# Seated humanoid research robot with mask face

**Who and why**
- An integrator is fitting out a university's robotics hall. By day the robot serves standing and stepping trials; on open evenings it receives visitors from its own chair, with its feet in a footrest box.
- It wears a pale courtier's mask with slit eyes and no mouth, and a tall cap.

**What it must do**
- 23 driven axes, as the university's motion software expects: six a leg, three at the waist, four an arm.
- Carry 2 kg at each palm with the arm level. The hands are posed by hand and need not grip.
- Rise from the chair and step, always under the hall's hoist.
- Measure the load under each foot, and see through the face without a visible camera.
- Let researchers reach joints and wiring without stripping covers.

**Limits**
- Seated eye height 1.0 to 1.3 m, to face seated visitors.
- Standing height under 1.85 m, cap included, for the doors.
- Floor area at rest, with chair and box: 650 x 800 mm.
- Mass 61 kg: robot 49 kg, chair and box 12 kg.
- 48 V, an hour's seated demonstration on a charge, recharged in place.
- Dry indoor use.
- Emergency stop from either side, and from beyond the robot's reach.
- Wrists take the university's tools: the 31.5 mm circle and 20 mm pilot of ISO 9409-1, but with four M4 threads.

**Business**
- One robot a year.
- Build cost up to 150,000 dollars, bought parts included.
- Built by a prototype machine shop with two fitters. No mould, die or casting pattern can be paid for.

# The design

## What the joints must bear

The pieces add up to an estimated 57 kg for the robot, so I use that for loads, not the 49 kg target.

- **Arm level, 2 kg at the palm:** 2 x 9.81 x 0.434 m = 8.5 N m. With 5 kg allowed for the arm at 0.2 m, the shoulder needs 18 N m.
- **Rising on both legs, thighs level:** 57 x 9.81 x 0.315 / 2 = 88 N m at each knee.
- **Standing on one leg:** the trunk, 37 kg at 115 mm, and the free leg, 10 kg at 230 mm, put 64 N m on the hip roll axis.
- **All weight on the toe:** 57 x 9.81 x 0.125 = 70 N m at the ankle. On the sole's side edge: 28 N m.

## Decisions

**1. Two drive sizes for 23 axes.** One small size everywhere fails at the knee: its 54 N m peak is under 88. One large size everywhere adds 0.6 kg of bought parts at each of the 16 lighter axes, 9.6 kg in all. So I use two modules, each a frameless 48 V motor on a strain wave reducer, chosen over planetary gears for its lack of backlash.
   - Large, seven of them: 96 mm across, 63 N m rated, 137 peak. They serve hip pitch, hip roll, knee and waist yaw. The motor gives 1.4 N m x 80 x about 0.7 = 78 N m.
   - Small, fourteen: 70 mm across, 24 N m rated, 54 peak. They serve arms, ankles and waist lean. The motor gives 0.42 x 100 x about 0.7 = 29 N m.
   - The flexsplines pass their torque by friction: six M5 at 9.2 kN x 0.15 x 9.5 mm = 79 N m, and eight M6 at 13 kN x 0.15 x 15 mm = 234 N m.

**2. A stronger bearing at hip yaw.** This drive turns the leg with little torque, but the thigh's whole bending passes it. Hip pitch and roll at their peaks together give 194 N m. The small drive's bearing bears 8.36 kN x 42.1 mm / 2 = 176 N m, so it would fail. A 50 x 80 x 13 bearing bears 20.9 kN x 64 mm / 2 = 669 N m. Only the output end changes. Motor, reducer and electronics stay those of the small drive, which spares the cost of a third set.

**3. Ankles worked by two drives through rods.** One small drive on the pitch axis gives 54 N m against 70. A large one would do, but hangs over a kilogram of bought parts at the foot. Instead two small drives sit in the shank and tilt the foot about a steel cross, through rods and 50 mm cranks. With both rods pushing or both pulling they pitch the foot with 48 N m rated and 108 peak; with one pushing and one pulling they roll it with 34 and 77. The toe load is therefore for short spells; the side load can be held.

**4. The same linkage at the waist.** An upper body of about 24 kg with payloads, centred some 0.2 m above the cross, needs 24 x 9.81 x 0.2 x sin 45° = 33 N m. The drives give 48 rated when upright and about 42 at that lean. Both arms held out level add up to 37 N m, which is within the rating when upright, but only for short spells at full lean. Solid stops at 16 degrees back, 46 forward and 21 sideways take a sagging torso off its rods.

**5. An open frame.** Covers would add mass and hide the joints. The torso is a box of flat 6061 plates, screwed edge to face, because a hollowed block costs far more milling for one robot. Leg and arm brackets are 7075. The thigh bracket's arm is 15 mm thick and at least 66 mm wide below its hub: 137 N m / (66 x 15² / 6 mm³) = 55 MPa, where 7075-T6 yields at about 500 and has a fatigue strength of about 160. Printed guards take knocks at waist, knees, ankles and elbows. The open joints can crush fingers, so on open evenings a closed barrier must keep visitors, children too, out of reach of the robot. By day, researchers may reach in only when it is stopped and has sunk to rest. The fingertips reach 0.59 m from the shoulder, which lies 0.30 m from the waist's cross: 0.89 m in all. Over a barrier 1.4 m high a tall visitor may reach 1.1 m. So it stands 2 m from the waist on every side, and takes 4 x 4 m of extra floor. It is of clear sheet, so that seated visitors see the face.

**6. Feet that weigh.** Under each 100 x 205 mm sole floats a tread that bears on four 2 kN load cells alone. Even one cell can take the robot's 560 N. Sliding brass guides take the shear.

**7. Hands, wrist and face.** The forearm ends in the tool pattern. A separate disc adapts the hand to it, so a tool needs no change to the arm. Finger joints hold by wave washers. The stereo camera sits inside the mask, with a pinhole lens in each eye slit.

**8. A three-legged chair.** The seat is 429 mm high and the pelvis leans back 15 degrees. The narrow back board runs to the floor as the third leg, so nothing spreads behind it.

**9. Power, cables and stopping.** A 48 V, 9 Ah pack rides at the torso's back. Seven fused buses run to the limbs and waist: two a leg, one an arm, one for the waist. Each cable goes from one drive to the next in an open loop beside the joint. All drives at rated torque and speed would draw 87 A against the pack's 60, so the computer must cap the sum. Brakes on 23 axes would add mass and cost. Instead a stop shorts the windings and the joints sink slowly, onto the chair or into the hoist.

## Making one robot without tooling

- **Turned:** drive housings, hubs, shafts, forearm tubes, wrist discs, pivot pins. Bearing seats need close fits.
- **Milled from 7075:** leg and arm brackets, shanks, cranks, waist forks. Inside corners carry cutter radii. The crosses are milled from steel.
- **Milled from 6061:** plates that hold drives, such as torso web and shoulder cheeks, and the waist platform and chest plate.
- **Laser-cut, then drilled and tapped where needed:** the other torso and pelvis plates, soles, treads, drive covers.
- **Laser-cut and bent:** chest case and battery strap, in 5052, which takes the bends.
- **Printed in PETG:** guards, neck, palms, fingers. **Printed in resin:** mask, skull and knee pad.
- **Sawn or routed:** plywood, beech and mahogany for chair and box.
- **Formed and sewn:** the cloth cap.
- **Circuit boards to our own layout:** 23 driver boards and the power board.
- **Bought:** motors, reducers, bearings, rod ends, battery, contactor, computer, camera, load cells, stop parts.

## Assembly and service

1. Build and close each drive on the bench.
2. Build the pelvis round its three drives.
3. Build each leg outward from the hip. Hip and knee brackets are screwed to their hubs before the next drive hides the screws; thigh bracket and shank go on with their drives fitted.
4. Join cross, foot, cranks and rods at each ankle before its shank goes on the knee.
5. Build the torso with its waist forks and cross, lower it onto the waist platform, and fit the roll pins and rods.
6. Add arms, neck, skull, mask and cap.
7. Slide the battery in from the back and plug it in last.
8. Prove the stop loop, then hoist the robot onto its chair.

For service, all four plugs of a drive come out with its board cover in place.

## Check against the brief

The model that follows has neither the sling switch nor the chest case's hinge, and its seated show still steps. These three changes, the barrier, the costing, the sums still open below and the university's answers on mass, floor and power board must come before release.

- **23 axes:** met, with 12 in the legs, 3 at the waist and 8 in the arms.
- **2 kg a hand:** met at the drives with the torso upright: 18 N m against 24 rated at the shoulder, and 37 against 48 at the waist with both arms out. Leaning far forward, it is for short spells. The printed palm is to be load-tested.
- **Rising and stepping:** to be tested. The knee's 88 N m lies between rated and peak; one-leg standing asks 64 of the hip roll drive's 63 rated, so neither may be held for long. The footrest ends 220 mm ahead of the hip axis: how the robot brings its weight over its feet must be worked out before the test. Keeping this always under the hoist is missed until the sling switch is worked out.
- **Foot load and hidden camera:** both provided; accuracy and field of view to be tested.
- **Open access:** met for the joints and limb cables; missed for the torso's own wiring, which lies behind its plates and the chest case. The case must hang on a hinge. Its swing past the lifting lugs and the knees' cables, and the slack in the fan's leads, have to be worked out. May the power board, between the plates, be left to the screwdriver?
- **Eye height:** met, 1.14 m, between 1.0 and 1.3.
- **Standing height:** met, about 1.66 m with the cap, under 1.85.
- **Floor area:** met, chair and box stand on 544 x 693 mm of the 650 x 800 allowed. Can the hall spare the barrier's 4 x 4 m on open evenings?
- **Mass:** missed. The estimate is 57 kg for the robot and 12 kg for chair and box, 69 kg against 61. Drives and leg brackets hold most of the excess. The knees leave no room for lighter drives, so I ask the university: can it accept 69 kg, with 57 on the hoist?
- **48 V, dry indoor use:** met; the driver boards are open to the air and suit nothing wetter.
- **One hour:** to be tested; 48 V x 9 Ah = 432 Wh allows 430 W on average.
- **Recharging in place:** met, by a socket on the pack's left side.
- **Stopping:** met, with a button on each side and a hand-held radio stop. On open evenings the barrier puts both buttons out of reach, so an attendant outside it must hold the radio stop.
- **Wrist pattern:** met for the four threads and the pilot; there is no hole for a locating pin.
- **Cost:** not costed. Shared drive parts, flat plates and printed guards serve it. Quotes for bought and milled parts, and an estimate of the two fitters' hours, must be set against the 150,000 dollars.
- **No mould, die or casting pattern:** met for the metal, wooden and printed parts; the block on which the cap's cloth is stiffened can be printed.

Weak spots:
- Without brakes, the robot may stand only under the hoist. Its leg drives must therefore run only while the hoist's sling, once hooked on, closes a switch at the lifting lugs. How a slack sling closes it, and how it holds back the leg buses alone when all seven share one RUN signal, has to be worked out. Without the hoist the legs stay still on the chair, so the seated show must lose its steps. The right hand's way past the still legs has to be worked out with that: from its seated pose it strikes the hip roll drive when the shoulder swings 4 degrees back, and the pelvis when the arm turns 25 degrees inward.
- The pack needs 75 mm to slide out, and the chair back leaves less than 40 mm, so it is changed with the robot off the chair.
- The lifting lugs need shackles with slim eyes. Whether they, and the M4 screws that hold the torso's top plate, can catch a falling robot has to be worked out.
- The data lines' surge protection still needs a discharge test.

design.py (build123d, millimetres) builds the pieces and their assembly, and ends with product, the parts list, where each made piece names the folder of its shop programs. Its other words: bodies: what moves as one, the first standing still; joins: how the copies of a body hold; joints: a tree, each at 0 in the pose drawn; stops: copies that meet at the end of a range; loops: pins that close a linkage; couples: gears, screws, belts and cables; cables: drawn only; order: each copy with the way it comes from, and how far; show: about six seconds of the product at work; beside: lies by the product; yearly: how many are made in a year; spec: the ratings, loads, sizes and flows of such a product; drives: what moves each axis; tools: tool points with their payload; balances: it walks, flies, swims or balances. Part 1 of 5:

FILE: design.py
"""Seated research humanoid: 23 strain wave drives in an open aluminium frame, with mask, cap, chair and footrest box."""
import functools
import math
from collections import defaultdict
from dataclasses import dataclass, replace

from build123d import *


# Every link is drawn as it stands: x to the robot's left, y to its back, z up.
X, Y, Z = Vector(1, 0, 0), Vector(0, 1, 0), Vector(0, 0, 1)
LEFT, RIGHT = 1, -1
SIDES = {LEFT: "left", RIGHT: "right"}

# ---- Skeleton
HIP_HEIGHT = 497  # hip pitch axis above the floor, seated
HIP_X = 115  # hip roll axes from the middle
HIP_DROP = 100  # hip pitch axis to hip roll axis
THIGH = 315  # hip pitch axis to knee
SHANK = 320  # knee to ankle
SHANK_OUT = 11  # shank outside the thigh's axis
WAIST_HEIGHT = 170  # hip axis to the waist's cross
SHOULDER_HEIGHT = 250  # waist cross to shoulder axes
SHOULDER_X = 160
UPPER_ARM = 215
FOREARM = 155  # elbow to wrist face
CROWN = 525  # waist cross to the top of the skull

# ---- Ranges, from the standing pose. The ankle's pitch counts toe-up; the waist's lean ends on stops, from which the controller keeps a degree
RANGES = {"hip pitch": (-40, 95), "hip roll": (-32, 36), "hip yaw": (-30, 30), "knee": (-5, 105), "ankle pitch": (-25, 50), "ankle roll": (-25, 25),
          "waist yaw": (-42, 42), "waist roll": (-21, 21), "waist pitch": (-16, 46),
          "shoulder pitch": (-60, 170), "shoulder roll": (-10, 120), "arm yaw": (-90, 90), "elbow": (0, 125)}

# ---- The seated pose; roll and yaw count outward
PELVIS_LEAN = 15
POSE = {"waist yaw": 6, "waist roll": 0.3, "waist pitch": 15,
        "left hip roll": 3.5, "left hip yaw": 1.5, "left knee": 93, "right hip roll": -15, "right hip yaw": -12.5, "right knee": 93,
        "left shoulder pitch": 3, "left shoulder roll": 11, "left arm yaw": 3, "left elbow": 76,
        "right shoulder pitch": -3, "right shoulder roll": 12, "right arm yaw": 0, "right elbow": 78}  # hips and ankles follow from the footrest

# ---- Screws and fits. Cap screws are class 12.9; every screw that goes into metal is set in medium thread locker
PITCH = {3: 0.5, 4: 0.7, 5: 0.8, 6: 1}
CLEARANCE = {3: 3.4, 4: 4.5, 5: 5.5, 6: 6.6}
HEAD = {3: 5.5, 4: 7, 5: 8.5, 6: 10}  # ISO 4762
COUNTERBORE = {3: 6.5, 4: 8, 5: 10, 6: 11}
KEY = {3: 2.5, 4: 3, 5: 4, 6: 5}
LENGTHS = (6, 8, 10, 12, 14, 16, 20, 25, 30, 35, 40, 45, 50, 55, 60)
NUT_FLATS, WAVE_WASHER = 5.5, (3.2, 7, 0.5)  # M3
SLIP = 0.04  # a pilot is so much under its bore
BOND = 0.04  # room for retaining compound
PRESS = 0.01  # a k5 journal is so much over its bearing's bore
LEAD_IN = 0.4
HUB_DOWEL, POST_DOWEL = (3, 8), (4, 12)  # diameter, length
DOWEL_TIGHT, DOWEL_LOOSE = -0.02, 0.03  # their reamed holes, from the diameter
BELOW = (Align.CENTER, Align.CENTER, Align.MAX)
ABOVE = (Align.CENTER, Align.CENTER, Align.MIN)


def seat(origin, z_dir, x_dir=None):
    """A frame on a face."""
    return Location(Plane(origin=origin, z_dir=z_dir, x_dir=x_dir))


def solve(function, low, high):
    """Where a rising function passes zero."""
    while high - low > 1e-9:
        middle = (low + high) / 2
        low, high = (middle, high) if function(middle) < 0 else (low, middle)
    return middle


def row(points, z_dir):
    return [seat(p, z_dir) for p in points]


def circle(diameter, count, start=0, z=0, flip=False):
    """Frames on a bolt circle; flipped, their heads are at -z."""
    return [Rot(0, 0, start + 360 * k / count) * Pos(diameter / 2, 0, z) * Rot(180 * flip, 0, 0) for k in range(count)]


def on(frame, places):
    return [frame * p for p in places]


def mirrored(frame, side):
    flip = lambda v: Vector(side * v.X, v.Y, v.Z)
    plane = Plane(frame)
    return seat(flip(plane.origin), flip(plane.z_dir), flip(plane.x_dir))


def raised(places, by):
    return [p * Pos(0, 0, by) for p in places]


def drill(places, diameter, depth):
    with Locations(*places):
        Cylinder(diameter / 2, depth, align=BELOW, mode=Mode.SUBTRACT)


def pilot_bore(mouth, diameter, depth):
    drill([mouth], diameter, depth)
    with Locations(mouth):
        Cone(diameter / 2, diameter / 2 + LEAD_IN, LEAD_IN, align=BELOW, mode=Mode.SUBTRACT)


def tap(places, m, depth=None, through=False):
    """Tapped holes below the frames; a blind one has its core drilled two pitches further."""
    depth = depth or 2 * m + 2
    drill(places, m, depth)
    if not through:
        drill(places, m - PITCH[m], depth + 2 * PITCH[m])


def clear(places, m, grip, sunk=0):
    """Clearance holes through the grip above the frames."""
    drill(raised(places, grip), CLEARANCE[m], grip)
    if sunk:
        drill(raised(places, grip + sunk), COUNTERBORE[m], sunk)


def ream_tight(places, dowel, depth):
    """Holes below the frames, that hold dowels."""
    drill(places, dowel[0] + DOWEL_TIGHT, depth)


def ream_loose(places, dowel, depth):
    """Holes above the frames, that slide over dowels."""
    drill(raised(places, depth), dowel[0] + DOWEL_LOOSE, depth)


def broken(profile):
    """A turned profile of (diameter, z) or (diameter, z, chamfer), with its chamfers drawn in."""
    points = []
    for before, (d, z, *edge), after in zip(profile[-1:] + profile, profile, profile[1:] + profile[:1]):
        for other in (before, after) if edge else ():
            way = Vector((other[0] - d) / 2, other[1] - z).normalized() * edge[0]
            points.append((d + 2 * way.X, z + way.Y))
        if not edge:
            points.append((d, z))
    return points


def half_section(profile):
    with BuildSketch(Plane.XZ) as section:
        with BuildLine():
            Polyline([(d / 2, z) for d, z in broken(profile)], close=True)
        make_face()
    return section.sketch


def ring(bore, outside, low, high, edge=0.3):
    return [(bore, low, edge), (outside, low, edge), (outside, high, edge), (bore, high, edge)]


def outline(plane, corners):
    """A sketch through (u, v) or (u, v, radius) corners."""
    with BuildSketch(plane) as sketch:
        with BuildLine():
            Polyline([c[:2] for c in corners], close=True)
        make_face()
        for u, v, *radius in corners:
            if radius:
                fillet(sketch.vertices().sort_by_distance((u, v, 0))[0], radius[0])
    return sketch.sketch


def belt(plane, wheels):
    """A sketch drawn taut, anticlockwise, round (u, v, radius) wheels; radius 0 is a corner, and below 0 a hollow."""
    runs = []
    for (u0, v0, r0), (u1, v1, r1) in zip(wheels, wheels[1:] + wheels[:1]):
        out = math.atan2(v1 - v0, u1 - u0) - math.acos((r0 - r1) / math.hypot(u1 - u0, v1 - v0))
        runs.append([Vector(u + r * math.cos(out), v + r * math.sin(out)) for u, v, r in ((u0, v0, r0), (u1, v1, r1))])
    with BuildSketch(plane) as sketch:
        with BuildLine():
            for (start, end), (onward, _) in zip(runs, runs[1:] + runs[:1]):
                Line(start, end)
                if (onward - end).length > 1e-6:
                    TangentArc(end, onward, tangent=end - start)
        make_face()
    return sketch.sketch


def window(plane, u0, u1, v0, v1, radius=5.5):
    return outline(plane, [(u0, v0, radius), (u1, v0, radius), (u1, v1, radius), (u0, v1, radius)])


def slab(x0, x1, y0, y1, z0, z1, mode=Mode.ADD):
    with Locations(((x0 + x1) / 2, (y0 + y1) / 2, (z0 + z1) / 2)):
        Box(abs(x1 - x0), abs(y1 - y0), abs(z1 - z0), mode=mode)


def both_ways(half):
    """The corners of an outline that is symmetric about v, from those of its right half."""
    return [*half, *((-u, *rest) for u, *rest in reversed(half) if u)]


def across(y):
    """The plane at y, with u along x and v along z; it extrudes toward the front."""
    return Plane.XZ.offset(-y)


def side_on(x):
    """The plane at x, with u along y and v along z; it extrudes to the left."""
    return Plane.YZ.offset(x)


def level(z):
    return Plane.XY.offset(z)


# =====================================================================================================
# Standard parts
# =====================================================================================================
def make_cap_screw(m, length):
    with BuildPart() as screw:
        revolve(half_section([(0, -length), (m, -length, 0.7 * PITCH[m]), (m, 0), (HEAD[m], 0), (HEAD[m], m, m / 10), (0, m)]), Axis.Z)
        with BuildSketch(level(m)):
            RegularPolygon(KEY[m] / 2, 6, major_radius=False)
        extrude(amount=-0.55 * m, mode=Mode.SUBTRACT)
    return screw.part


def make_set_screw(m, length):
    with BuildPart() as screw:
        revolve(half_section([(0, -length), (m, -length, 0.7 * PITCH[m]), (m, 0), (0, 0)]), Axis.Z)
        with BuildSketch():
            RegularPolygon(m / 4, 6, major_radius=False)
        extrude(amount=-0.4 * length, mode=Mode.SUBTRACT)
    return screw.part


def make_pin(diameter, length):
    with BuildPart() as pin:
        edge = min(diameter, length) / 10
        revolve(half_section([(0, 0), (diameter, 0, edge), (diameter, length, edge), (0, length)]), Axis.Z)
    return pin.part


def make_insert(m, outside, length):
    with BuildPart() as insert:
        revolve(half_section([(m, -length), (outside, -length, 0.2), (outside, 0), (m, 0)]), Axis.Z)
    return insert.part


def make_locking_nut():
    """ISO 10511 M3, with its nylon ring on top."""
    with BuildPart() as nut:
        with BuildSketch():
            RegularPolygon(NUT_FLATS / 2, 6, major_radius=False)
        extrude(amount=2.4)
        Cylinder(2.5, 4, align=ABOVE)
        Cylinder(1.5, 4, align=ABOVE, mode=Mode.SUBTRACT)
    return nut.part


def make_ring(bore, outside, width, edge=0.3):
    with BuildPart() as part:
        revolve(half_section(ring(bore, outside, 0, width, edge)), Axis.Z)
    return part.part


# =====================================================================================================
# Drive modules. z = 0 is the output face
# =====================================================================================================
FACE_GAP = 2  # the hub stands so far out of its housing
SPIGOT = 2  # and its pilot so much further
HUB_SCREWS = 8
RING_FACE = 7  # a shoulder covers so much of a crossed roller ring's diameter
FLANGE_M, FLANGE_GAP = 3, 0.2  # a bearing flange stays clear of its housing, so that its screws, 2 kN each at 1.2 N m, clamp the split outer ring
FRONT_FLANGE_LAP, FLANGE_SINK = 1.5, (5.9, 3.1)  # at the front, its joint lies so far beside the ring's face, and its screws are sunk
REAR_FLANGE_SKIRT, REAR_FLANGE_STEP, REAR_FLANGE_T = 70, 10, 5  # in the large drive it comes from behind, over the mounting threads
WASHER = 2
SHIM, PINCH = 0.1, 0.02  # room for the shim, which is picked so that the inner ring stands so far proud of its journal
SPLINE_SCREWS = 12
BEARING_BORE, BEARING_RING, BEARING_OD, BEARING_WIDTH = 15, 17.9, 24, 5  # 6802
BEARING_SEAT, BEARING_JOURNAL = 24.02, 15.01  # tight on the shaft only: the front one is bonded in its seat, and the rear one floats
BEARING_LIP, LIP_T, SHAFT_SHOULDER, SHAFT_BORE, END_FLOAT = 21.5, 1.5, 17.5, 4.5, 0.2
SHAFT_KEY, KEY_LENGTH, KEYWAY_SHAFT, KEYWAY_HUB = 4, 10, 2.5, 1.8  # DIN 6885 A, in the large drive
AIR_GAP, ROTOR_OVERHANG, STATOR_SLOTS, ROTOR_POLES = 0.6, 2, 18, 20
CAN_WALL, CAN_PILOT = 6, 1.5
LEAD_D, LEAD_HOLE, LEAD_CIRCLE, LEAD_ANGLE, LEAD_PITCH = 1.5, 6.2, 40, 180, 2.8
THERMISTOR_D, THERMISTOR_AT = 1, 22.5
ENCODER_ROD, ENCODER_ROD_DEPTH, ENCODER_MAGNET, ROD_BUSH = 3, 8, 2, 3
RING_MAGNET, ROTOR_SENSOR = (13, 20, 3), 12.4  # ten poles: 55 to 70 mT at its sensor's radius, and no field on the axis
SHAFT_RECESS, RECESS_DEPTH = 10, 4  # keeps the steel away from the output's magnet, which gives 58 mT at its sensor
BOARD_D, BOARD_T, BOARD_PCD = 54, 1.6, 44
BOARD_GAP, BOARD_SPACER, COVER_T = 4, 6, 1.5  # one gap under the board and one over it, set by metal spacers
BOARD_SCREWS = circle(BOARD_PCD, 3)
HEAT_PAD, HEAT_PAD_AT = (6, 30, 4.5), -13.5  # squeezed between the bridge and the motor can
PLUG_ANGLE, PLUG_PINS, PLUG_PIN_PITCH, PLUG_PIN_HOLE = 35, 13.2, 5, 1.9  # Amass XT30PW-M: one socket in, one out
SOCKET_SIZE, SOCKET_MOUTH, PLUG_NOSE, PLUG_GRIP = (9, 10, 5.2), 13.1, (6.5, 8.4, 3.6), 7
PLUG_SEATS = {s: Rot(0, 0, s * PLUG_ANGLE) * Pos(PLUG_PINS, 0, 0) for s in SIDES}  # between a socket's pins, x outward
SIGNAL_ANGLE, SIGNAL_MOUTH, SIGNAL_NOTCH = 85, 26.4, 16  # Molex PicoBlade, five poles, at the board's edge: one in, one out
SIGNAL_SOCKET, SIGNAL_NOSE, SIGNAL_GRIP = (4.2, 8, 3.4), (2.6, 6.8, 2.4), 1.4
SIGNAL_SEATS = {s: Rot(0, 0, s * SIGNAL_ANGLE) * Pos(SIGNAL_MOUTH, 0, 0) for s in SIDES}  # under a socket's mouth, x outward
FINGER_ROOMS = {size: [Rot(0, 0, s * angle) * Pos(radius, 0, 0) for s in SIDES] for size, angle, radius in ((46, 55, 45), (30, SIGNAL_ANGLE, 40))}  # cut out of what overhangs the plugs
CAPACITOR, CAPACITOR_PITCH, CAPACITOR_WIRE, CAPACITOR_HOLE, CAPACITOR_REACH = (8, 16), 3.5, 0.6, 0.9, 6.5  # its leads reach so far from the board's holes
CAPACITOR_ANGLE = 138
CAPACITOR_SEATS = {s: Rot(0, 0, s * CAPACITOR_ANGLE) * Pos(25, 0, 0) for s in SIDES}  # between those holes, x outward


@dataclass(frozen=True)
class Drive:
    name: str
    od: float
    nose: float  # pilot at the output end, back to the mounting face
    can: float
    mount_face: float
    mount_pcd: float
    mount_m: int
    mount_n: int
    tie_pcd: float
    tie_n: int
    hub: float
    hub_length: float
    hub_pilot: float
    hub_pcd: float
    hub_m: int
    hub_thread: float  # its depth
    seal: float
    seal_width: float
    roller: tuple  # bore, outside, rollers' circle
    size: int  # of the reducer, in tenths of an inch
    ratio: int
    spline: tuple  # outside, width, bolt circle, screw
    cup: tuple  # length, boss, bore, bolt circle, screws, screw
    wave: tuple  # hub height, hub, bore, set screw
    motor: tuple  # outside, stack, length over the windings, air gap diameter, rotor bore, rim
    rated: float
    peak: float
    speed: float
    roller_width: float = 10
    ring_washer: float = WASHER
    flange_pcd: float = 62
    flange_n: int = 8
    face: float = FACE_GAP  # of the fixed part
    flange_lap: float = -FRONT_FLANGE_LAP

    teeth = property(lambda d: 2.54 * d.size)
    hollow = property(lambda d: round(d.teeth) + 1)  # the wave generator passes it
    z_roller = property(lambda d: d.hub_length + d.roller_width)
    z_flange = property(lambda d: d.z_roller + REAR_FLANGE_STEP if d.by_nose else d.hub_length + d.flange_lap)  # where its screws enter the housing
    flange_grip = property(lambda d: FLANGE_GAP + REAR_FLANGE_T if d.by_nose else d.z_flange - d.face - FLANGE_SINK[1])
    flange_places = property(lambda d: circle(d.flange_pcd, d.flange_n, 0, d.z_flange, flip=not d.by_nose))
    lip = property(lambda d: d.roller[1] - RING_FACE)
    z_seal = property(lambda d: FACE_GAP + d.seal_width + 0.5)
    z_cup = property(lambda d: d.z_roller + d.ring_washer)
    z_boss = property(lambda d: d.z_cup + round(0.084 * d.teeth, 1))
    z_spline = property(lambda d: d.z_cup + d.cup[0])
    z_split = property(lambda d: d.z_spline + d.spline[1] - 3)
    z_mid = property(lambda d: d.z_spline + d.spline[1])
    z_set = property(lambda d: d.z_mid + d.wave[0] / 2)
    z_wave = property(lambda d: d.z_mid + d.wave[0])
    z_lip = property(lambda d: d.z_wave + (0.5 if d.wave[1] > BEARING_LIP else -1))
    z_bearing = property(lambda d: d.z_lip + LIP_T)
    z_shield = property(lambda d: d.z_wave + 1.5)
    z_can = property(lambda d: d.z_wave + 3)
    z_windings = property(lambda d: d.z_can + 2.5)
    z_stack = property(lambda d: d.z_windings + (d.motor[2] - d.motor[1]) / 2)
    z_wall = property(lambda d: d.z_windings + d.motor[2] + 1)
    z_rear_bearing = property(lambda d: d.z_wall - 0.5)
    z_back = property(lambda d: d.z_wall + CAN_WALL)
    z_board = property(lambda d: d.z_back + BOARD_GAP)
    z_ring = property(lambda d: d.z_board - 0.5 - RING_MAGNET[2])
    z_recess = property(lambda d: d.z_ring + RING_MAGNET[2] / 2 - RECESS_DEPTH)
    z_magnet = property(lambda d: d.z_board - 2.1 - ENCODER_MAGNET)
    z_cover = property(lambda d: d.z_board + BOARD_T + BOARD_GAP)
    length = property(lambda d: d.z_cover + COVER_T)
    coil_bore = property(lambda d: d.motor[3] + 2.6)
    by_nose = property(lambda d: d.nose < d.od)
    z_ties = property(lambda d: d.z_back if d.by_nose else d.mount_face)
    hub_places = property(lambda d: circle(d.hub_pcd, HUB_SCREWS, 180 / HUB_SCREWS, flip=True))
    dowel_place = property(lambda d: circle(d.hub_pcd, 1, flip=True))
    mount_places = property(lambda d: circle(d.mount_pcd, d.mount_n, 180 / d.mount_n, d.mount_face, flip=d.by_nose))

    def ties(self, z):
        return circle(self.tie_pcd, self.tie_n, 0, z)

    def spline_places(self, z):
        return circle(self.spline[2], SPLINE_SCREWS, 0, z, flip=True)

    def cup_places(self, z):
        return circle(self.cup[3], self.cup[4], 0, z)


# The cups pass their torque by friction (0.15): six M5 at 9.2 kN hold 79 N m, and eight M6 at 13 kN hold 234 N m
SMALL = Drive("Small", od=70, nose=70, can=55, mount_face=62, mount_pcd=65, mount_m=3, mount_n=6, tie_pcd=65, tie_n=3,
              hub=42, hub_length=10, hub_pilot=20, hub_pcd=33, hub_m=4, hub_thread=7, seal=52, seal_width=4, roller=(30, 55, 42.1),
              size=17, ratio=100, spline=(60, 6.5, 54, 3), cup=(21.4, 27.2, 10, 19, 6, 5), wave=(4.6, 18.8, 8, 3),
              motor=(50, 14, 22, 35, 26, 1.6), rated=24, peak=54, speed=225)
LARGE = Drive("Large", od=96, nose=72, can=96, mount_face=20, mount_pcd=84, mount_m=4, mount_n=8, tie_pcd=90, tie_n=12,
              hub=55, hub_length=13, hub_pilot=30, hub_pcd=45, hub_m=5, hub_thread=9.5, seal=63, seal_width=5, roller=(40, 65, 52), flange_pcd=76,
              size=25, ratio=80, spline=(85, 10, 75, 4), cup=(21.8, 40, 20, 30, 8, 6), wave=(5.2, 25.1, 11, 4),
              motor=(85, 13, 24, 63, 51, 2.2), rated=63, peak=137, speed=180)
# The thigh's whole bending passes the hip yaw drive: it is the small one, on an output bearing that bears 670 N m
YAW = replace(SMALL, name="Thigh", hub=48, hub_length=6, roller=(50, 80, 64), roller_width=13, ring_washer=3,
              flange_pcd=87, flange_n=12, face=1, flange_lap=FRONT_FLANGE_LAP)
YAW_BELL, YAW_SHOULDER, YAW_JOURNAL = 95, 57, 8  # housing's outside; hub's shoulder, and where its journal starts
HUB_NUT, HUB_NUT_FACE, NUT_PITCH, NUT_PINS, NUT_PIN_HOLE = 66, 0.5, 1, 6, 4.2  # M48 x 1
NUT_LOCKS = [Rot(0, 0, angle) * seat((HUB_NUT / 2, 0, YAW.hub_length / 2), X) for angle in (90, 270)]
NUT_LOCK = (3, 6)
SET_SCREW_ANGLE = 15
TIE_DEPTH = 10


def gear_housing_profile(d):
    """The large drive's bearing goes in from behind, the small one's from the front."""
    rim, seat_d = [(d.od, d.z_split, 0.3), (d.spline[0], d.z_split, 0.3)], d.roller[1]
    if d.by_nose:
        nose, skirt = d.nose - SLIP, REAR_FLANGE_SKIRT
        return [(d.seal, d.face, LEAD_IN), (nose, d.face, 0.8), (nose, d.mount_face), (d.od, d.mount_face, 0.8), *rim, (d.spline[0], d.z_flange), (skirt, d.z_flange, LEAD_IN),
                (skirt, d.z_roller - 0.5), (seat_d, d.z_roller - 0.5, LEAD_IN), (seat_d, d.hub_length), (d.lip, d.hub_length), (d.lip, d.z_seal), (d.seal, d.z_seal)]
    return [(seat_d, d.z_flange, LEAD_IN), (d.od, d.z_flange, 0.3), *rim, (d.spline[0], d.z_roller + 3), (d.lip, d.z_roller + 3, 0.3), (d.lip, d.z_roller), (seat_d, d.z_roller)]


def make_gear_housing(d):
    with BuildPart() as housing:
        revolve(half_section(gear_housing_profile(d)), Axis.Z)
        tap(d.flange_places, FLANGE_M)
        tap(d.ties(d.z_split), 3, TIE_DEPTH)
        if d.by_nose:
            tap(d.mount_places, d.mount_m, 9.5)
        else:
            tap(raised(d.mount_places, d.z_split - d.mount_face), d.mount_m, TIE_DEPTH)
    return housing.part


def bearing_flange_profile(d):
    if d.by_nose:
        skirt, low, high, outside, bore = REAR_FLANGE_SKIRT - SLIP, d.z_flange + FLANGE_GAP, d.z_flange + d.flange_grip, d.spline[0] - 2, d.teeth + 2
        return [(d.lip, d.z_roller, 0.3), (skirt, d.z_roller, LEAD_IN), (skirt, low), (outside, low, 0.3), (outside, high, 0.3), (bore, high, 0.3),
                (bore, d.z_roller + 4.5), (d.lip, d.z_roller + 1)]  # clear of the cup
    joint = d.z_flange - FLANGE_GAP
    if d is YAW:  # centred by the bearing
        return [(d.lip, d.face, 0.5), (YAW_BELL, d.face, 0.3), (YAW_BELL, joint, 0.3), (d.roller[1] + SLIP, joint, 0.3), (d.roller[1] + SLIP, d.hub_length), (d.lip, d.hub_length, 0.3)]
    spigot = d.roller[1] - SLIP  # it holds the seal
    return [(d.seal, d.face, LEAD_IN), (d.od, d.face, 0.3), (d.od, joint, 0.3), (spigot, joint), (spigot, d.hub_length, 0.3), (d.lip, d.hub_length, 0.3), (d.lip, d.z_seal), (d.seal, d.z_seal)]


def make_bearing_flange(d):
    """Clamps the crossed roller bearing's split ring with 16 kN, in the thigh with 24; the peak tilting moments ask for 4, 9 and 10 kN."""
    with BuildPart() as flange:
        revolve(half_section(bearing_flange_profile(d)), Axis.Z)
        clear(d.flange_places, FLANGE_M, d.flange_grip)
        if not d.by_nose:
            drill(raised(d.flange_places, d.z_flange - d.face), *FLANGE_SINK)
    return flange.part


def output_hub_profile(d):
    shoulder, seat_z, journal = d.roller[2] - 3, d.hub_length - SHIM, d.roller[0] + PRESS
    return [(0, -SPIGOT), (d.hub_pilot - SLIP, -SPIGOT, LEAD_IN), (d.hub_pilot - SLIP, 0), (d.hub, 0, 0.8), (d.hub, d.hub_length - 0.5, 0.8),
            (shoulder, d.hub_length - 0.5), (shoulder, seat_z), (journal, seat_z), (journal, d.z_roller, LEAD_IN),
            (d.cup[2] - SLIP, d.z_roller), (d.cup[2] - SLIP, d.z_boss - 0.5, LEAD_IN), (0, d.z_boss - 0.5)]


def hub_threads(d, z):
    """A link is screwed to the front of an output hub, and the flexspline to its back, at z."""
    tap(d.hub_places, d.hub_m, d.hub_thread)
    ream_tight(d.dowel_place, HUB_DOWEL, 6)
    tap(d.cup_places(z), d.cup[5])
    drill([Pos(0, 0, d.z_boss - 0.5)], ENCODER_ROD + 0.05, ENCODER_ROD_DEPTH)


def make_output_hub(d):
    """The bearing's inner ring is pressed on against its shim. The ring washer pinches it, with some 16 or 25 kN, and then lies solid on the hub's back."""
    with BuildPart() as hub:
        revolve(half_section(output_hub_profile(d)), Axis.Z)
        hub_threads(d, d.z_roller)
    return hub.part


def make_ring_shim(d):
    with BuildPart() as shim:
        with BuildSketch():
            Circle((d.roller[0] + RING_FACE) / 2)
            Circle(d.roller[0] / 2 + 0.25, mode=Mode.SUBTRACT)
        extrude(amount=SHIM + PINCH)
    return shim.part


def thigh_housing_profile(d=YAW):
    return [(d.roller[1], d.z_flange, LEAD_IN), (YAW_BELL, d.z_flange, 0.3), (YAW_BELL, d.z_roller + 1), (d.od, d.z_roller + 11), (d.od, d.z_split, 0.3), (d.spline[0], d.z_split, 0.3),
            (d.spline[0], d.z_roller + 1), (d.lip, d.z_roller + 1), (d.lip, d.z_roller), (d.roller[1], d.z_roller)]


def make_thigh_housing(d=YAW):
    """Its sealed bearing goes in from the front."""
    with BuildPart() as housing:
        revolve(half_section(thigh_housing_profile()), Axis.Z)
        tap(d.flange_places, FLANGE_M)
        tap(d.ties(d.z_split), 3, TIE_DEPTH)
        tap(raised(d.mount_places, d.z_split - d.mount_face), d.mount_m, TIE_DEPTH)
    return housing.part


def thigh_hub_profile(d=YAW):
    journal, boss = d.roller[0] + PRESS, round(d.cup[1])
    return [(0, -SPIGOT), (d.hub_pilot - SLIP, -SPIGOT, LEAD_IN), (d.hub_pilot - SLIP, 0), (d.hub, 0, 0.7), (d.hub, YAW_JOURNAL), (journal, YAW_JOURNAL, LEAD_IN),
            (journal, d.z_roller), (YAW_SHOULDER, d.z_roller, 0.3), (YAW_SHOULDER, d.z_cup - 0.5, 0.3), (boss, d.z_cup - 0.5), (boss, d.z_cup),
            (d.cup[2] - SLIP, d.z_cup), (d.cup[2] - SLIP, d.z_boss - 0.5, LEAD_IN), (0, d.z_boss - 0.5)]


def make_thigh_hub():
    with BuildPart() as hub:
        revolve(half_section(thigh_hub_profile()), Axis.Z)
        hub_threads(YAW, YAW.z_cup)
    return hub.part


def hub_nut_profile(d=YAW):
    relief = d.hub_length - HUB_NUT_FACE  # clear of the bearing's seal
    return [(d.hub, HUB_NUT_FACE, 0.6), (HUB_NUT, HUB_NUT_FACE, 0.3), (HUB_NUT, relief, 0.3), (YAW_SHOULDER, relief), (YAW_SHOULDER, d.hub_length), (d.hub, d.hub_length, 0.6)]


def make_hub_nut():
    """Clamps the thigh bearing's inner ring with 15 kN, at 140 N m on a socket with six 4 mm pins. Two brass-tipped screws lock it."""
    with BuildPart() as nut:
        revolve(half_section(hub_nut_profile()), Axis.Z)
        drill(circle(YAW_SHOULDER, NUT_PINS, 0, HUB_NUT_FACE, flip=True), NUT_PIN_HOLE, 3)
        tap(NUT_LOCKS, NUT_LOCK[0], (HUB_NUT - YAW.hub) / 2 + 1, through=True)
    return nut.part


def make_clamp_washer(d, outside):
    """One holds the crossed roller bearing's inner ring, the other clamps the flexspline's boss."""
    with BuildPart() as washer:
        Cylinder(outside / 2, WASHER, align=ABOVE)
        drill([Pos(0, 0, WASHER)], d.cup[2] + 0.3, WASHER)
        clear(d.cup_places(0), d.cup[5], WASHER)
    return washer.part


def make_ring_washer(d):
    return make_clamp_washer(d, d.roller[0] + RING_FACE)


def make_cup_washer(d):
    return make_clamp_washer(d, round(d.cup[1]))


def mid_plate_profile(d):
    return [(d.spline[0], d.z_split, 0.3), (d.od, d.z_split, 0.3), (d.od, d.z_shield, 0.3), (d.hollow, d.z_shield, LEAD_IN), (d.hollow, d.z_mid), (d.spline[0], d.z_mid)]


def clear_ties(d, low, high):
    """The screws that hold a module together pass from low to high."""
    clear(d.ties(low), 3, high - low)
    if not d.by_nose:
        clear(raised(d.mount_places, low - d.mount_face), d.mount_m, high - low)


def make_mid_plate(d):
    """Carries the circular spline, which is meshed with the cup before the wave generator goes in."""
    with BuildPart() as plate:
        revolve(half_section(mid_plate_profile(d)), Axis.Z)
        tap(d.spline_places(d.z_mid), d.spline[3], d.z_shield - d.z_mid, through=True)
        clear_ties(d, d.z_split, d.z_shield)
    return plate.part


def bearing_shield_profile(d):
    front, boss, spigot, pilot = d.z_wave - 1, d.z_bearing + BEARING_WIDTH, d.hollow - SLIP, d.motor[0] - SLIP
    room = round(d.wave[1]) + 2
    mouth = [(BEARING_LIP, d.z_lip), (room, d.z_lip), (room, front, 0.3)] if d.z_lip > front else [(BEARING_LIP, front, 0.3)]
    return [*mouth, (spigot, front, LEAD_IN), (spigot, d.z_shield), (d.od, d.z_shield, 0.3), (d.od, d.z_can, 0.3), (pilot, d.z_can), (pilot, d.z_can + CAN_PILOT, LEAD_IN),
            (BEARING_OD + 6, d.z_can + CAN_PILOT), (BEARING_OD + 6, boss), (BEARING_SEAT, boss, 0.3), (BEARING_SEAT, d.z_bearing), (BEARING_LIP, d.z_bearing)]


def make_bearing_shield(d):
    """Holds the rotor's front bearing, and closes the reducer's grease room on liquid flange sealant."""
    with BuildPart() as shield:
        revolve(half_section(bearing_shield_profile(d)), Axis.Z)
        clear_ties(d, d.z_shield, d.z_can)
    return shield.part


def motor_can_profile(d):
    outside = [(d.od, d.z_back, 0.8)] if d.by_nose else [(d.od, d.mount_face, 0.3), (d.can - SLIP, d.mount_face), (d.can - SLIP, d.z_back, 0.8)]
    stack_end, shoulder, lip = d.z_stack + d.motor[1], d.motor[0] - 1.6, d.z_rear_bearing + BEARING_WIDTH + END_FLOAT
    return [(d.motor[0], d.z_can, LEAD_IN), (d.od, d.z_can, 0.3), *outside, (BEARING_LIP, d.z_back, 0.3), (BEARING_LIP, lip),
            (BEARING_SEAT, lip), (BEARING_SEAT, d.z_wall, 0.3), (shoulder, d.z_wall), (shoulder, stack_end), (d.motor[0], stack_end)]


def make_motor_can(d):
    with BuildPart() as can:
        revolve(half_section(motor_can_profile(d)), Axis.Z)
        clear_ties(d, d.z_can, d.z_ties)
        tap(raised(BOARD_SCREWS, d.z_back), 3, CAN_WALL, through=True)
        drill(circle(LEAD_CIRCLE, 1, LEAD_ANGLE, d.z_back), LEAD_HOLE, CAN_WALL)
    return can.part


def rotor_shaft_profile(d):
    low, high = d.z_stack - ROTOR_OVERHANG, d.z_stack + d.motor[1] + ROTOR_OVERHANG
    front, rear, hub, nose = d.z_bearing + BEARING_WIDTH, d.z_rear_bearing, d.motor[4] - BOND, d.wave[2] - 0.02
    end = d.z_recess + RECESS_DEPTH
    return [(SHAFT_BORE, d.z_spline), (nose, d.z_spline, LEAD_IN), (nose, d.z_wave), (BEARING_JOURNAL, d.z_wave, 0.3), (BEARING_JOURNAL, front), (SHAFT_SHOULDER, front),
            (SHAFT_SHOULDER, low - 1), (d.motor[4] + 3, low - 1), (d.motor[4] + 3, low), (hub, low), (hub, high, LEAD_IN), (SHAFT_SHOULDER, high),
            (SHAFT_SHOULDER, rear), (BEARING_JOURNAL, rear), (BEARING_JOURNAL, d.z_ring, LEAD_IN),
            (RING_MAGNET[0] - BOND, d.z_ring), (RING_MAGNET[0] - BOND, end, 0.3), (SHAFT_RECESS, end, 0.3), (SHAFT_RECESS, d.z_recess), (SHAFT_BORE, d.z_recess)]


def key_seat(d):
    """The middle of the keyway's floor, away from the set screws."""
    return seat((KEYWAY_SHAFT - d.wave[2] / 2, 0, d.z_spline + 2 + KEY_LENGTH / 2), -X, Z)


def make_shaft_key():
    with BuildPart() as key:
        with BuildSketch():
            SlotOverall(KEY_LENGTH, SHAFT_KEY)
        extrude(amount=SHAFT_KEY)
    return key.part


def make_rotor_shaft(d):
    with BuildPart() as shaft:
        revolve(half_section(rotor_shaft_profile(d)), Axis.Z)
        if d.by_nose:
            drill(circle(34, 6, 0, d.z_stack + d.motor[1] + ROTOR_OVERHANG), 13, d.motor[1] + 2 * ROTOR_OVERHANG + 1)  # lightening
            with BuildSketch(Plane(key_seat(d))):
                SlotOverall(KEY_LENGTH, SHAFT_KEY)
            extrude(amount=SHAFT_KEY, mode=Mode.SUBTRACT)
    return shaft.part


def encoder_rod_span(d):
    return d.z_boss - 0.5 - ENCODER_ROD_DEPTH, d.z_magnet


def make_encoder_rod(d):
    """Carries the output's angle through the rotor shaft to the board."""
    low, high = encoder_rod_span(d)
    with BuildPart() as rod:
        with Locations((0, 0, low)):
            Cylinder(ENCODER_ROD / 2, high - low, align=ABOVE)
    return rod.part


def make_heat_pad():
    with BuildPart() as pad:
        Box(*HEAT_PAD, align=ABOVE)
    return pad.part


def socket_pins(z, pitch=PLUG_PIN_PITCH):
    return [Pos(0, s * pitch / 2, z) for s in SIDES]


def make_driver_board():
    with BuildPart() as board:
        Cylinder(BOARD_D / 2, BOARD_T, align=ABOVE)
        drill(raised(BOARD_SCREWS, BOARD_T), 3.2, BOARD_T)
        for place in PLUG_SEATS.values():
            drill(on(place, socket_pins(BOARD_T)), PLUG_PIN_HOLE, BOARD_T)
        for place in CAPACITOR_SEATS.values():
            drill(on(place, socket_pins(BOARD_T, CAPACITOR_PITCH)), CAPACITOR_HOLE, BOARD_T)
    return board.part


def make_drive_socket():
    """z = 0 is the board's top."""
    length, width, height = SOCKET_SIZE
    with BuildPart() as socket:
        slab(SOCKET_MOUTH - length, SOCKET_MOUTH, -width / 2, width / 2, 0, height)
        with Locations(*socket_pins(height / 2)):
            Box(SOCKET_MOUTH - length, 1.6, 1.6, align=(Align.MIN, Align.CENTER, Align.MAX))
            Cylinder(0.8, height / 2 + BOARD_T + 1, align=BELOW)
        plug_pocket(Pos(SOCKET_MOUTH, 0, height / 2), PLUG_NOSE)
    return socket.part


def make_signal_socket():
    """The origin lies on the board, under its mouth."""
    with BuildPart() as socket:
        Box(*SIGNAL_SOCKET, align=(Align.MAX, Align.CENTER, Align.MIN))
        plug_pocket(Pos(0, 0, SIGNAL_SOCKET[2] / 2), SIGNAL_NOSE)
    return socket.part


def make_link_capacitor():
    """Lies beside a large drive's board, bedded in silicone, with its leads bent into the board; z = 0 is the board's top."""
    (diameter, length), axis, over, jog = CAPACITOR, -BOARD_T / 2, 1.2, CAPACITOR_REACH - 2.5
    with BuildPart() as capacitor:
        with Locations(seat((CAPACITOR_REACH, 0, axis), X)):
            Cylinder(diameter / 2, length, align=ABOVE)
        fillet(capacitor.edges().filter_by(GeomType.CIRCLE), 0.5)
        for pin in socket_pins(-BOARD_T - 1, CAPACITOR_PITCH):
            with BuildLine(across(pin.position.Y)) as lead:
                FilletPolyline((0, pin.position.Z), (0, over), (jog, over), (jog, axis), (CAPACITOR_REACH + 1, axis), radius=0.7)
            with BuildSketch(Plane(pin)):
                Circle(CAPACITOR_WIRE / 2)
            sweep(path=lead.wire())
    return capacitor.part


def plug_pocket(mouth, nose):
    with Locations(mouth):
        Box(*nose, align=(Align.MAX, Align.CENTER, Align.CENTER), mode=Mode.SUBTRACT)


def make_plug(nose, grip):
    """The origin lies in its socket's mouth, and x points to its cable."""
    with BuildPart() as plug:
        Box(*grip, align=(Align.MIN, Align.CENTER, Align.CENTER))
        chamfer(plug.edges().filter_by(Axis.X).group_by(Axis.Y)[-1], 1.2)  # the side of its key
        Box(*nose, align=(Align.MAX, Align.CENTER, Align.CENTER))
    return plug.part


def signal_notches(frame, thickness):
    """Lays the two signal sockets open, with a finger's width."""
    with Locations(*(frame * place * Pos(-SIGNAL_SOCKET[0] - 2, 0) for place in SIGNAL_SEATS.values())):
        Box(BOARD_D, SIGNAL_NOTCH, thickness, align=(Align.MIN, Align.CENTER, Align.MIN), mode=Mode.SUBTRACT)


def make_board_cover(d):
    """All four plugs go in and out with it in place."""
    radius = (d.can - 1) / 2
    with BuildPart() as cover:
        with BuildSketch():
            Circle(radius)
            Circle(2.75, mode=Mode.SUBTRACT)
            with PolarLocations(9.5, 9):
                SlotOverall(9, 3, mode=Mode.SUBTRACT)  # vents
            if d.by_nose:
                with PolarLocations(35, 5, 120, 150):
                    SlotOverall(14, 6, mode=Mode.SUBTRACT)
                for size, spots in FINGER_ROOMS.items():
                    with Locations(*spots):
                        Circle(size / 2, mode=Mode.SUBTRACT)
            with Locations(*(place * Pos(SOCKET_MOUTH - SOCKET_SIZE[0] - 1, 0) for place in PLUG_SEATS.values())):
                Rectangle(radius, SOCKET_SIZE[1] + 2, align=(Align.MIN, Align.CENTER), mode=Mode.SUBTRACT)
        extrude(amount=COVER_T)
        signal_notches(Pos(), COVER_T)
        clear(BOARD_SCREWS, 3, COVER_T)
    return cover.part


def make_circular_spline(d):
    with BuildPart() as spline:
        revolve(half_section(ring(1.002 * d.teeth, d.spline[0], d.z_spline, d.z_mid, 0.5)), Axis.Z)  # the fine teeth are drawn smooth
        clear(d.spline_places(d.z_mid), d.spline[3], d.spline[1])
    return spline.part


def make_flexspline(d):
    rim, t, low = 0.993 * d.teeth, 0.012 * d.teeth, d.z_cup
    with BuildPart() as cup:
        revolve(half_section([(d.cup[2], low), (d.cup[1], low), (d.cup[1], low + t / 2), (rim - 8 * t, low + t / 2), (rim - t, low + 4 * t), (rim - t, d.z_spline - t),
                              (rim, d.z_spline), (rim, d.z_mid), (rim - 3 * t, d.z_mid), (rim - 3 * t, low + 4.5 * t), (rim - 9 * t, low + 1.5 * t),
                              (d.cup[1], low + 1.5 * t), (d.cup[1], d.z_boss), (d.cup[2], d.z_boss)]), Axis.Z)
        clear(d.cup_places(low), d.cup[5], d.z_boss - low)
    return cup.part


def wave_set_screws(d):
    return [Rot(0, 0, SET_SCREW_ANGLE + angle) * seat((d.wave[1] / 2, 0, d.z_set), X) for angle in (0, 90)]


def make_wave_generator(d):
    balls, top = 0.82 * d.teeth, d.z_mid - 0.3
    with BuildPart() as plug:
        revolve(half_section([(d.wave[2], d.z_spline), (0.95 * d.teeth, d.z_spline, 0.3), (0.95 * d.teeth, top), (balls + 2.5, top), (balls + 2.5, top - 2),
                              (balls - 2.5, top - 2), (balls - 2.5, top), (d.wave[1], top), (d.wave[1], d.z_wave), (d.wave[2], d.z_wave, 0.4)]), Axis.Z)
        drill(wave_set_screws(d), d.wave[3], d.wave[1] / 2)
        if d.by_nose:
            with Locations(key_seat(d)):
                Box(4 * KEY_LENGTH, SHAFT_KEY + 0.02, KEYWAY_SHAFT + KEYWAY_HUB, align=ABOVE, mode=Mode.SUBTRACT)
    return plug.part


def make_stator(d):
    outside, stack, length, gap, _, rim = d.motor
    low, high, coil_out, coil_in = d.z_stack, d.z_stack + stack, outside - 2 * rim, d.coil_bore
    with BuildPart() as stator:
        revolve(half_section([(gap, low), (coil_in, low), (coil_in, d.z_windings, 1), (coil_out, d.z_windings, 1), (coil_out, low), (outside - BOND, low),
                              (outside - BOND, high, 0.3), (coil_out, high), (coil_out, d.z_windings + length, 1), (coil_in, d.z_windings + length, 1), (coil_in, high), (gap, high)]), Axis.Z)
        for z, align in ((d.z_windings, ABOVE), (d.z_windings + length, BELOW)):
            with Locations(*circle((coil_in + coil_out) / 2, STATOR_SLOTS, 0, z)):
                Box((coil_out - coil_in) / 2 + 1, 1, 3, align=align, mode=Mode.SUBTRACT)  # between the coils
    return stator.part


def make_rotor(d):
    outside, low, length = d.motor[3] - 2 * AIR_GAP, d.z_stack - ROTOR_OVERHANG, d.motor[1] + 2 * ROTOR_OVERHANG
    with BuildPart() as rotor:
        revolve(half_section(ring(d.motor[4], outside, low, low + length)), Axis.Z)
        with Locations(*circle(outside, ROTOR_POLES, 0, low)):
            Box(3, 0.6, length, align=ABOVE, mode=Mode.SUBTRACT)  # between the magnets
    return rotor.part


def make_roller_outer_ring(d):
    track, h, low, mid = d.roller[2] + 0.5, 0.27 * d.roller_width, d.hub_length, d.hub_length + d.roller_width / 2
    with BuildPart() as part:
        revolve(half_section([(track, low), (d.roller[1], low, 0.5), (d.roller[1], d.z_roller, 0.5), (track, d.z_roller), (track, mid + h), (track + 2 * h, mid), (track, mid - h)]), Axis.Z)
    return part.part


def make_roller_inner_ring(d):
    """The row of crossed rollers is drawn as one ridge."""
    track, h, low, mid = d.roller[2], 0.27 * d.roller_width, d.hub_length, d.hub_length + d.roller_width / 2
    with BuildPart() as part:
        revolve(half_section([(d.roller[0], low, 0.5), (track - 0.5, low), (track - 0.5, mid - h), (track, mid - h), (track + 2 * h, mid), (track, mid + h),
                              (track - 0.5, mid + h), (track - 0.5, d.z_roller), (d.roller[0], d.z_roller, 0.5)]), Axis.Z)
    return part.part


def make_ball_bearing_ring(outer):
    """Its row of balls is drawn as one ridge."""
    track, mid = BEARING_RING + 0.3 * outer, BEARING_WIDTH / 2
    face = BEARING_OD if outer else BEARING_BORE
    with BuildPart() as part:
        revolve(half_section([(face, 0, 0.3), (track, 0), (track, mid - 0.8), (track + 1.6, mid), (track, mid + 0.8), (track, BEARING_WIDTH), (face, BEARING_WIDTH, 0.3)]), Axis.Z)
    return part.part


def make_lip_seal(d):
    low = FACE_GAP + 0.5
    high = low + d.seal_width
    with BuildPart() as seal:
        revolve(half_section([(d.hub + 1, low), (d.seal, low), (d.seal, high, 0.5), (d.seal - 3, high), (d.seal - 3, low + 1.2), (d.hub + 3, low + 1.2),
                              (d.hub + 2, high - 0.5), (d.hub, high - 0.5), (d.hub, high - 1.2)]), Axis.Z)
    return seal.part


def hub_holes(d, frame, thickness, sunk=0):
    """Pilot bore, screw holes and dowel hole of a link that lies on a drive's output; the frame is the drive's."""
    pilot_bore(frame, d.hub_pilot, thickness)
    clear(on(frame, d.hub_places), d.hub_m, thickness - sunk, sunk)
    ream_loose(on(frame, d.dowel_place), HUB_DOWEL, thickness)


def mount_holes(d, frame, thickness):
    """Pilot bore and screw holes of the ring that holds a drive; a small drive's tie screws clock it."""
    places = on(frame, d.mount_places)
    clear(places, d.mount_m, thickness)
    if d.by_nose:
        pilot_bore(frame * Pos(0, 0, d.mount_face), d.nose, thickness)
    else:
        pilot_bore(frame * Pos(0, 0, d.mount_face) * Rot(180, 0, 0), d.can, thickness)
        drill(on(frame, d.ties(d.mount_face + thickness)), 6.2, thickness)


# =====================================================================================================
# Pelvis. Its origin lies between the hips, on their pitch axis
# =====================================================================================================
RING = 12  # plate that holds a large drive
HIP_FACE = HIP_X + 50  # output faces of the hip pitch drives
PELVIS_HALF = HIP_FACE - LARGE.mount_face + RING
PELVIS_DEPTH = LARGE.od / 2 + 1
PELVIS_TOP = 72  # underside of the top plate
PELVIS_FRONT_T, PELVIS_REAR_T, SKID_T, SKID_X, SKID_TOP, SEAT_DROP = 8, 6, 8, 26, -24, 68
SEAT_PAD_T, SEAT_PAD_GRIP, SEAT_PAD_HALF, SEAT_PAD_FRONT, SEAT_PAD_BACK = 8, 3.6, 54, -64, 34
SEAT_PLANE = Rot(PELVIS_LEAN, 0, 0) * Pos(0, 0, SEAT_PAD_T - SEAT_DROP)  # the skids' edges, level when it sits
SEAT_PAD_SCREWS = row([(s * SKID_X, y, 0) for s in SIDES for y in (-42, 10)], -Z)
BOW_RADIUS, BOW_CENTRE, BOW_WIDTH, BOW_HOLES, BOW_HOLE_STEP = 150, 25, 16, 11, 10
GUARD_HEIGHT, GUARD_GAP, GUARD_ANGLE = 25, 2, 54
GUARD_NOTCH = (15, 7, 7)  # bevelled out of its lower edge, one over each hole of the bow
WAIST_FACE = PELVIS_TOP + LARGE.mount_face
WAIST_YAW_SEAT = seat((0, 0, WAIST_FACE), -Z, -X - Y)
HIP_PITCH_SEAT = seat((HIP_FACE, 0, 0), -X, Y)  # its plugs face the open back
PELVIS_SIDE_X = PELVIS_HALF - RING / 2
SIDE_FOOT, SIDE_FOOT_HALF = PELVIS_HALF - 40, 36  # a side plate's flange, for a second row of screws
SIDE_TOP_SCREWS = {s: row([(s * x, k * y, PELVIS_TOP) for x, y in ((PELVIS_SIDE_X, 34), (SIDE_FOOT + 7, 28)) for k in (-1, 0, 1)], Z) for s in SIDES}
SIDE_DOWELS = {s: row([(s * (SIDE_FOOT + 20), y, PELVIS_TOP) for y in (-36, 36)], Z) for s in SIDES}
SIDE_REAR_SCREWS = {s: row([(s * PELVIS_SIDE_X, PELVIS_DEPTH, z) for z in (32, 50)], Y) for s in SIDES}
TOP_REAR_SCREWS = row([(x, PELVIS_DEPTH, PELVIS_TOP + RING / 2) for x in (-120, -55, 55, 120)], Y)
TOP_FRONT_SCREWS = row([(x, -PELVIS_DEPTH - PELVIS_FRONT_T / 2, PELVIS_TOP) for x in (-40, 40)], Z)
SKID_FRONT_SCREWS = row([(s * SKID_X, -PELVIS_DEPTH, z) for s in SIDES for z in (-32, -62)], -Y)
CHOPPER, CHOPPER_SEAT = (90, 40, 26), seat((0, PELVIS_DEPTH + PELVIS_REAR_T, 21), Y, Z)  # upright in free air, far from the battery
SKID_REAR_SCREWS = row([(s * SKID_X, PELVIS_DEPTH, z) for s in SIDES for z in (-30, -40)], Y)


def on_bow(angle, radius, z):
    return Pos(0, BOW_CENTRE, z) * Rot(0, 0, angle) * Pos(0, -radius, 0)


BOW_ANGLES = [BOW_HOLE_STEP * (k - BOW_HOLES // 2) for k in range(BOW_HOLES)]
GUARD_SCREWS = [on_bow(a, BOW_RADIUS - BOW_WIDTH / 2, PELVIS_TOP + RING) for a in (-45, -15, 15, 45)]

def make_pelvis_top():
    """Carries the waist drive, with the guard's bow in front."""
    front = -PELVIS_DEPTH - PELVIS_FRONT_T - 1
    with BuildPart() as plate:
        with BuildSketch(level(PELVIS_TOP)) as plan:
            with Locations((0, BOW_CENTRE)):
                Circle(BOW_RADIUS)
            Rectangle(2 * PELVIS_HALF, 2 * BOW_RADIUS, align=(Align.CENTER, Align.MAX), mode=Mode.INTERSECT)
            Rectangle(2 * PELVIS_HALF, 2 * PELVIS_DEPTH)
            fillet([v for v in plan.vertices() if abs(v.Y + PELVIS_DEPTH) < 0.01 and abs(v.X) < PELVIS_HALF - 1], 12)
        extrude(amount=RING)
        with BuildSketch(level(PELVIS_TOP)) as opening:
            with Locations((0, BOW_CENTRE)):
                Circle(BOW_RADIUS - BOW_WIDTH)
            with Locations((0, front)):
                Rectangle(2 * PELVIS_HALF, 2 * BOW_RADIUS, align=(Align.CENTER, Align.MAX), mode=Mode.INTERSECT)
            fillet([v for v in opening.vertices() if abs(v.Y - front) < 0.01], 8)
        extrude(amount=RING, mode=Mode.SUBTRACT)
        for s in SIDES:
            extrude(window(level(PELVIS_TOP), *sorted((s * 58, s * 104)), -18, 18, 12), RING, mode=Mode.SUBTRACT)
            clear(SIDE_TOP_SCREWS[s], 6, RING)
            ream_loose(SIDE_DOWELS[s], POST_DOWEL, RING)
        mount_holes(LARGE, WAIST_YAW_SEAT, RING)
        clear(TOP_FRONT_SCREWS, 4, RING)
        tap(TOP_REAR_SCREWS, 5)
        tap(GUARD_SCREWS, 4, RING, through=True)
        drill([on_bow(angle, BOW_RADIUS, PELVIS_TOP + RING / 2) * Rot(90, 0, 0) for angle in BOW_ANGLES], 6.5, 6)
    return plate.part


def make_pelvis_side():
    """Turned round for the right hip."""
    inner = PELVIS_HALF - RING
    with BuildPart() as plate:
        extrude(belt(side_on(inner), [(0, 0, PELVIS_DEPTH), (PELVIS_DEPTH, PELVIS_TOP, 0), (-PELVIS_DEPTH, PELVIS_TOP, 0)]), RING)
        extrude(outline(level(PELVIS_TOP - RING), [(SIDE_FOOT, -SIDE_FOOT_HALF, 6), (inner, -PELVIS_DEPTH), (inner, PELVIS_DEPTH), (SIDE_FOOT, SIDE_FOOT_HALF, 6)]), RING, dir=Z)
        mount_holes(LARGE, HIP_PITCH_SEAT, RING)
        tap(SIDE_TOP_SCREWS[LEFT][:3], 6, 15)
        tap(SIDE_TOP_SCREWS[LEFT][3:], 6, RING, through=True)
        ream_tight(SIDE_DOWELS[LEFT], POST_DOWEL, RING)
        tap([*SIDE_REAR_SCREWS[LEFT], *on(Rot(0, 0, 180), SIDE_REAR_SCREWS[RIGHT])], 5, 10.5)
    return plate.part


def make_pelvis_rear():
    """Ties the side plates together"""
    top = PELVIS_TOP + RING
    with BuildPart() as plate:
        face = across(PELVIS_DEPTH + PELVIS_REAR_T)
        extrude(outline(face, both_ways([(36, -46, 6), (46, 22, 10), (PELVIS_HALF + 2, 22, 4), (PELVIS_HALF + 2, top + 2, 4)])), PELVIS_REAR_T)
        for u0, u1, v0 in ((-135, -40, 36), (40, 135, 36), (-26, 26, -18)):
            extrude(window(face, u0, u1, v0, 64, 10), PELVIS_REAR_T, mode=Mode.SUBTRACT)
        clear([*TOP_REAR_SCREWS, *SIDE_REAR_SCREWS[LEFT], *SIDE_REAR_SCREWS[RIGHT]], 5, PELVIS_REAR_T)
        clear(SKID_REAR_SCREWS, 4, PELVIS_REAR_T)
        tap(on(CHOPPER_SEAT, ears(CHOPPER)), 3, PELVIS_REAR_T, through=True)
    return plate.part


def make_pelvis_front():
    with BuildPart() as plate:
        extrude(outline(across(-PELVIS_DEPTH), both_ways([(30, -72, 8), (56, 0, 20), (56, PELVIS_TOP)])), PELVIS_FRONT_T)
        tap(TOP_FRONT_SCREWS, 4)
        clear(SKID_FRONT_SCREWS, 4, PELVIS_FRONT_T)
        drill(row([(x, -PELVIS_DEPTH - PELVIS_FRONT_T, z) for x, z in ((-44, 20), (0, 20), (44, 20), (-10, 48), (10, 48))], -Y), 8.5, PELVIS_FRONT_T)
    return plate.part


def make_pelvis_skid():
    """Its slanted edge carries the seat pad"""
    lean, face = math.radians(PELVIS_LEAN), side_on(SKID_X - SKID_T / 2)
    edge = lambda y: y * math.tan(lean) - (SEAT_DROP - SEAT_PAD_T) / math.cos(lean)
    with BuildPart() as skid:
        extrude(outline(face, [(-PELVIS_DEPTH, SKID_TOP), (-PELVIS_DEPTH, edge(-PELVIS_DEPTH), 4), (PELVIS_DEPTH, edge(PELVIS_DEPTH), 4), (PELVIS_DEPTH, SKID_TOP)]), SKID_T)
        tap(SKID_FRONT_SCREWS[:2] + SKID_REAR_SCREWS[:2] + on(SEAT_PLANE, SEAT_PAD_SCREWS[:2]), 4)
    return skid.part


def make_seat_pad():
    """The robot sits on it; z = 0 is its top."""
    with BuildPart() as pad:
        extrude(window(level(-SEAT_PAD_T), -SEAT_PAD_HALF, SEAT_PAD_HALF, SEAT_PAD_FRONT, SEAT_PAD_BACK, 12), SEAT_PAD_T)
        clear(SEAT_PAD_SCREWS, 4, SEAT_PAD_GRIP, sunk=SEAT_PAD_T - SEAT_PAD_GRIP)
    return pad.part


def make_waist_guard():
    low = PELVIS_TOP + RING
    with BuildPart() as guard:
        section = on_bow(-GUARD_ANGLE, 0, low) * Rot(0, 0, -90)
        inner, top = BOW_RADIUS - BOW_WIDTH + 1, GUARD_GAP + GUARD_HEIGHT
        revolve(outline(Plane(section * Rot(90, 0, 0)), [(inner, 0), (BOW_RADIUS - 2, 0), (BOW_RADIUS, GUARD_GAP), (BOW_RADIUS, top, 3), (inner, top, 2)]),
                Axis((0, BOW_CENTRE, 0), Z), 2 * GUARD_ANGLE)
        clear(GUARD_SCREWS, 4, 12, sunk=top - 12)
        with Locations(*(on_bow(angle, BOW_RADIUS, low) for angle in BOW_ANGLES)):
            Box(*GUARD_NOTCH, rotation=(45, 0, 0), mode=Mode.SUBTRACT)
    return guard.part
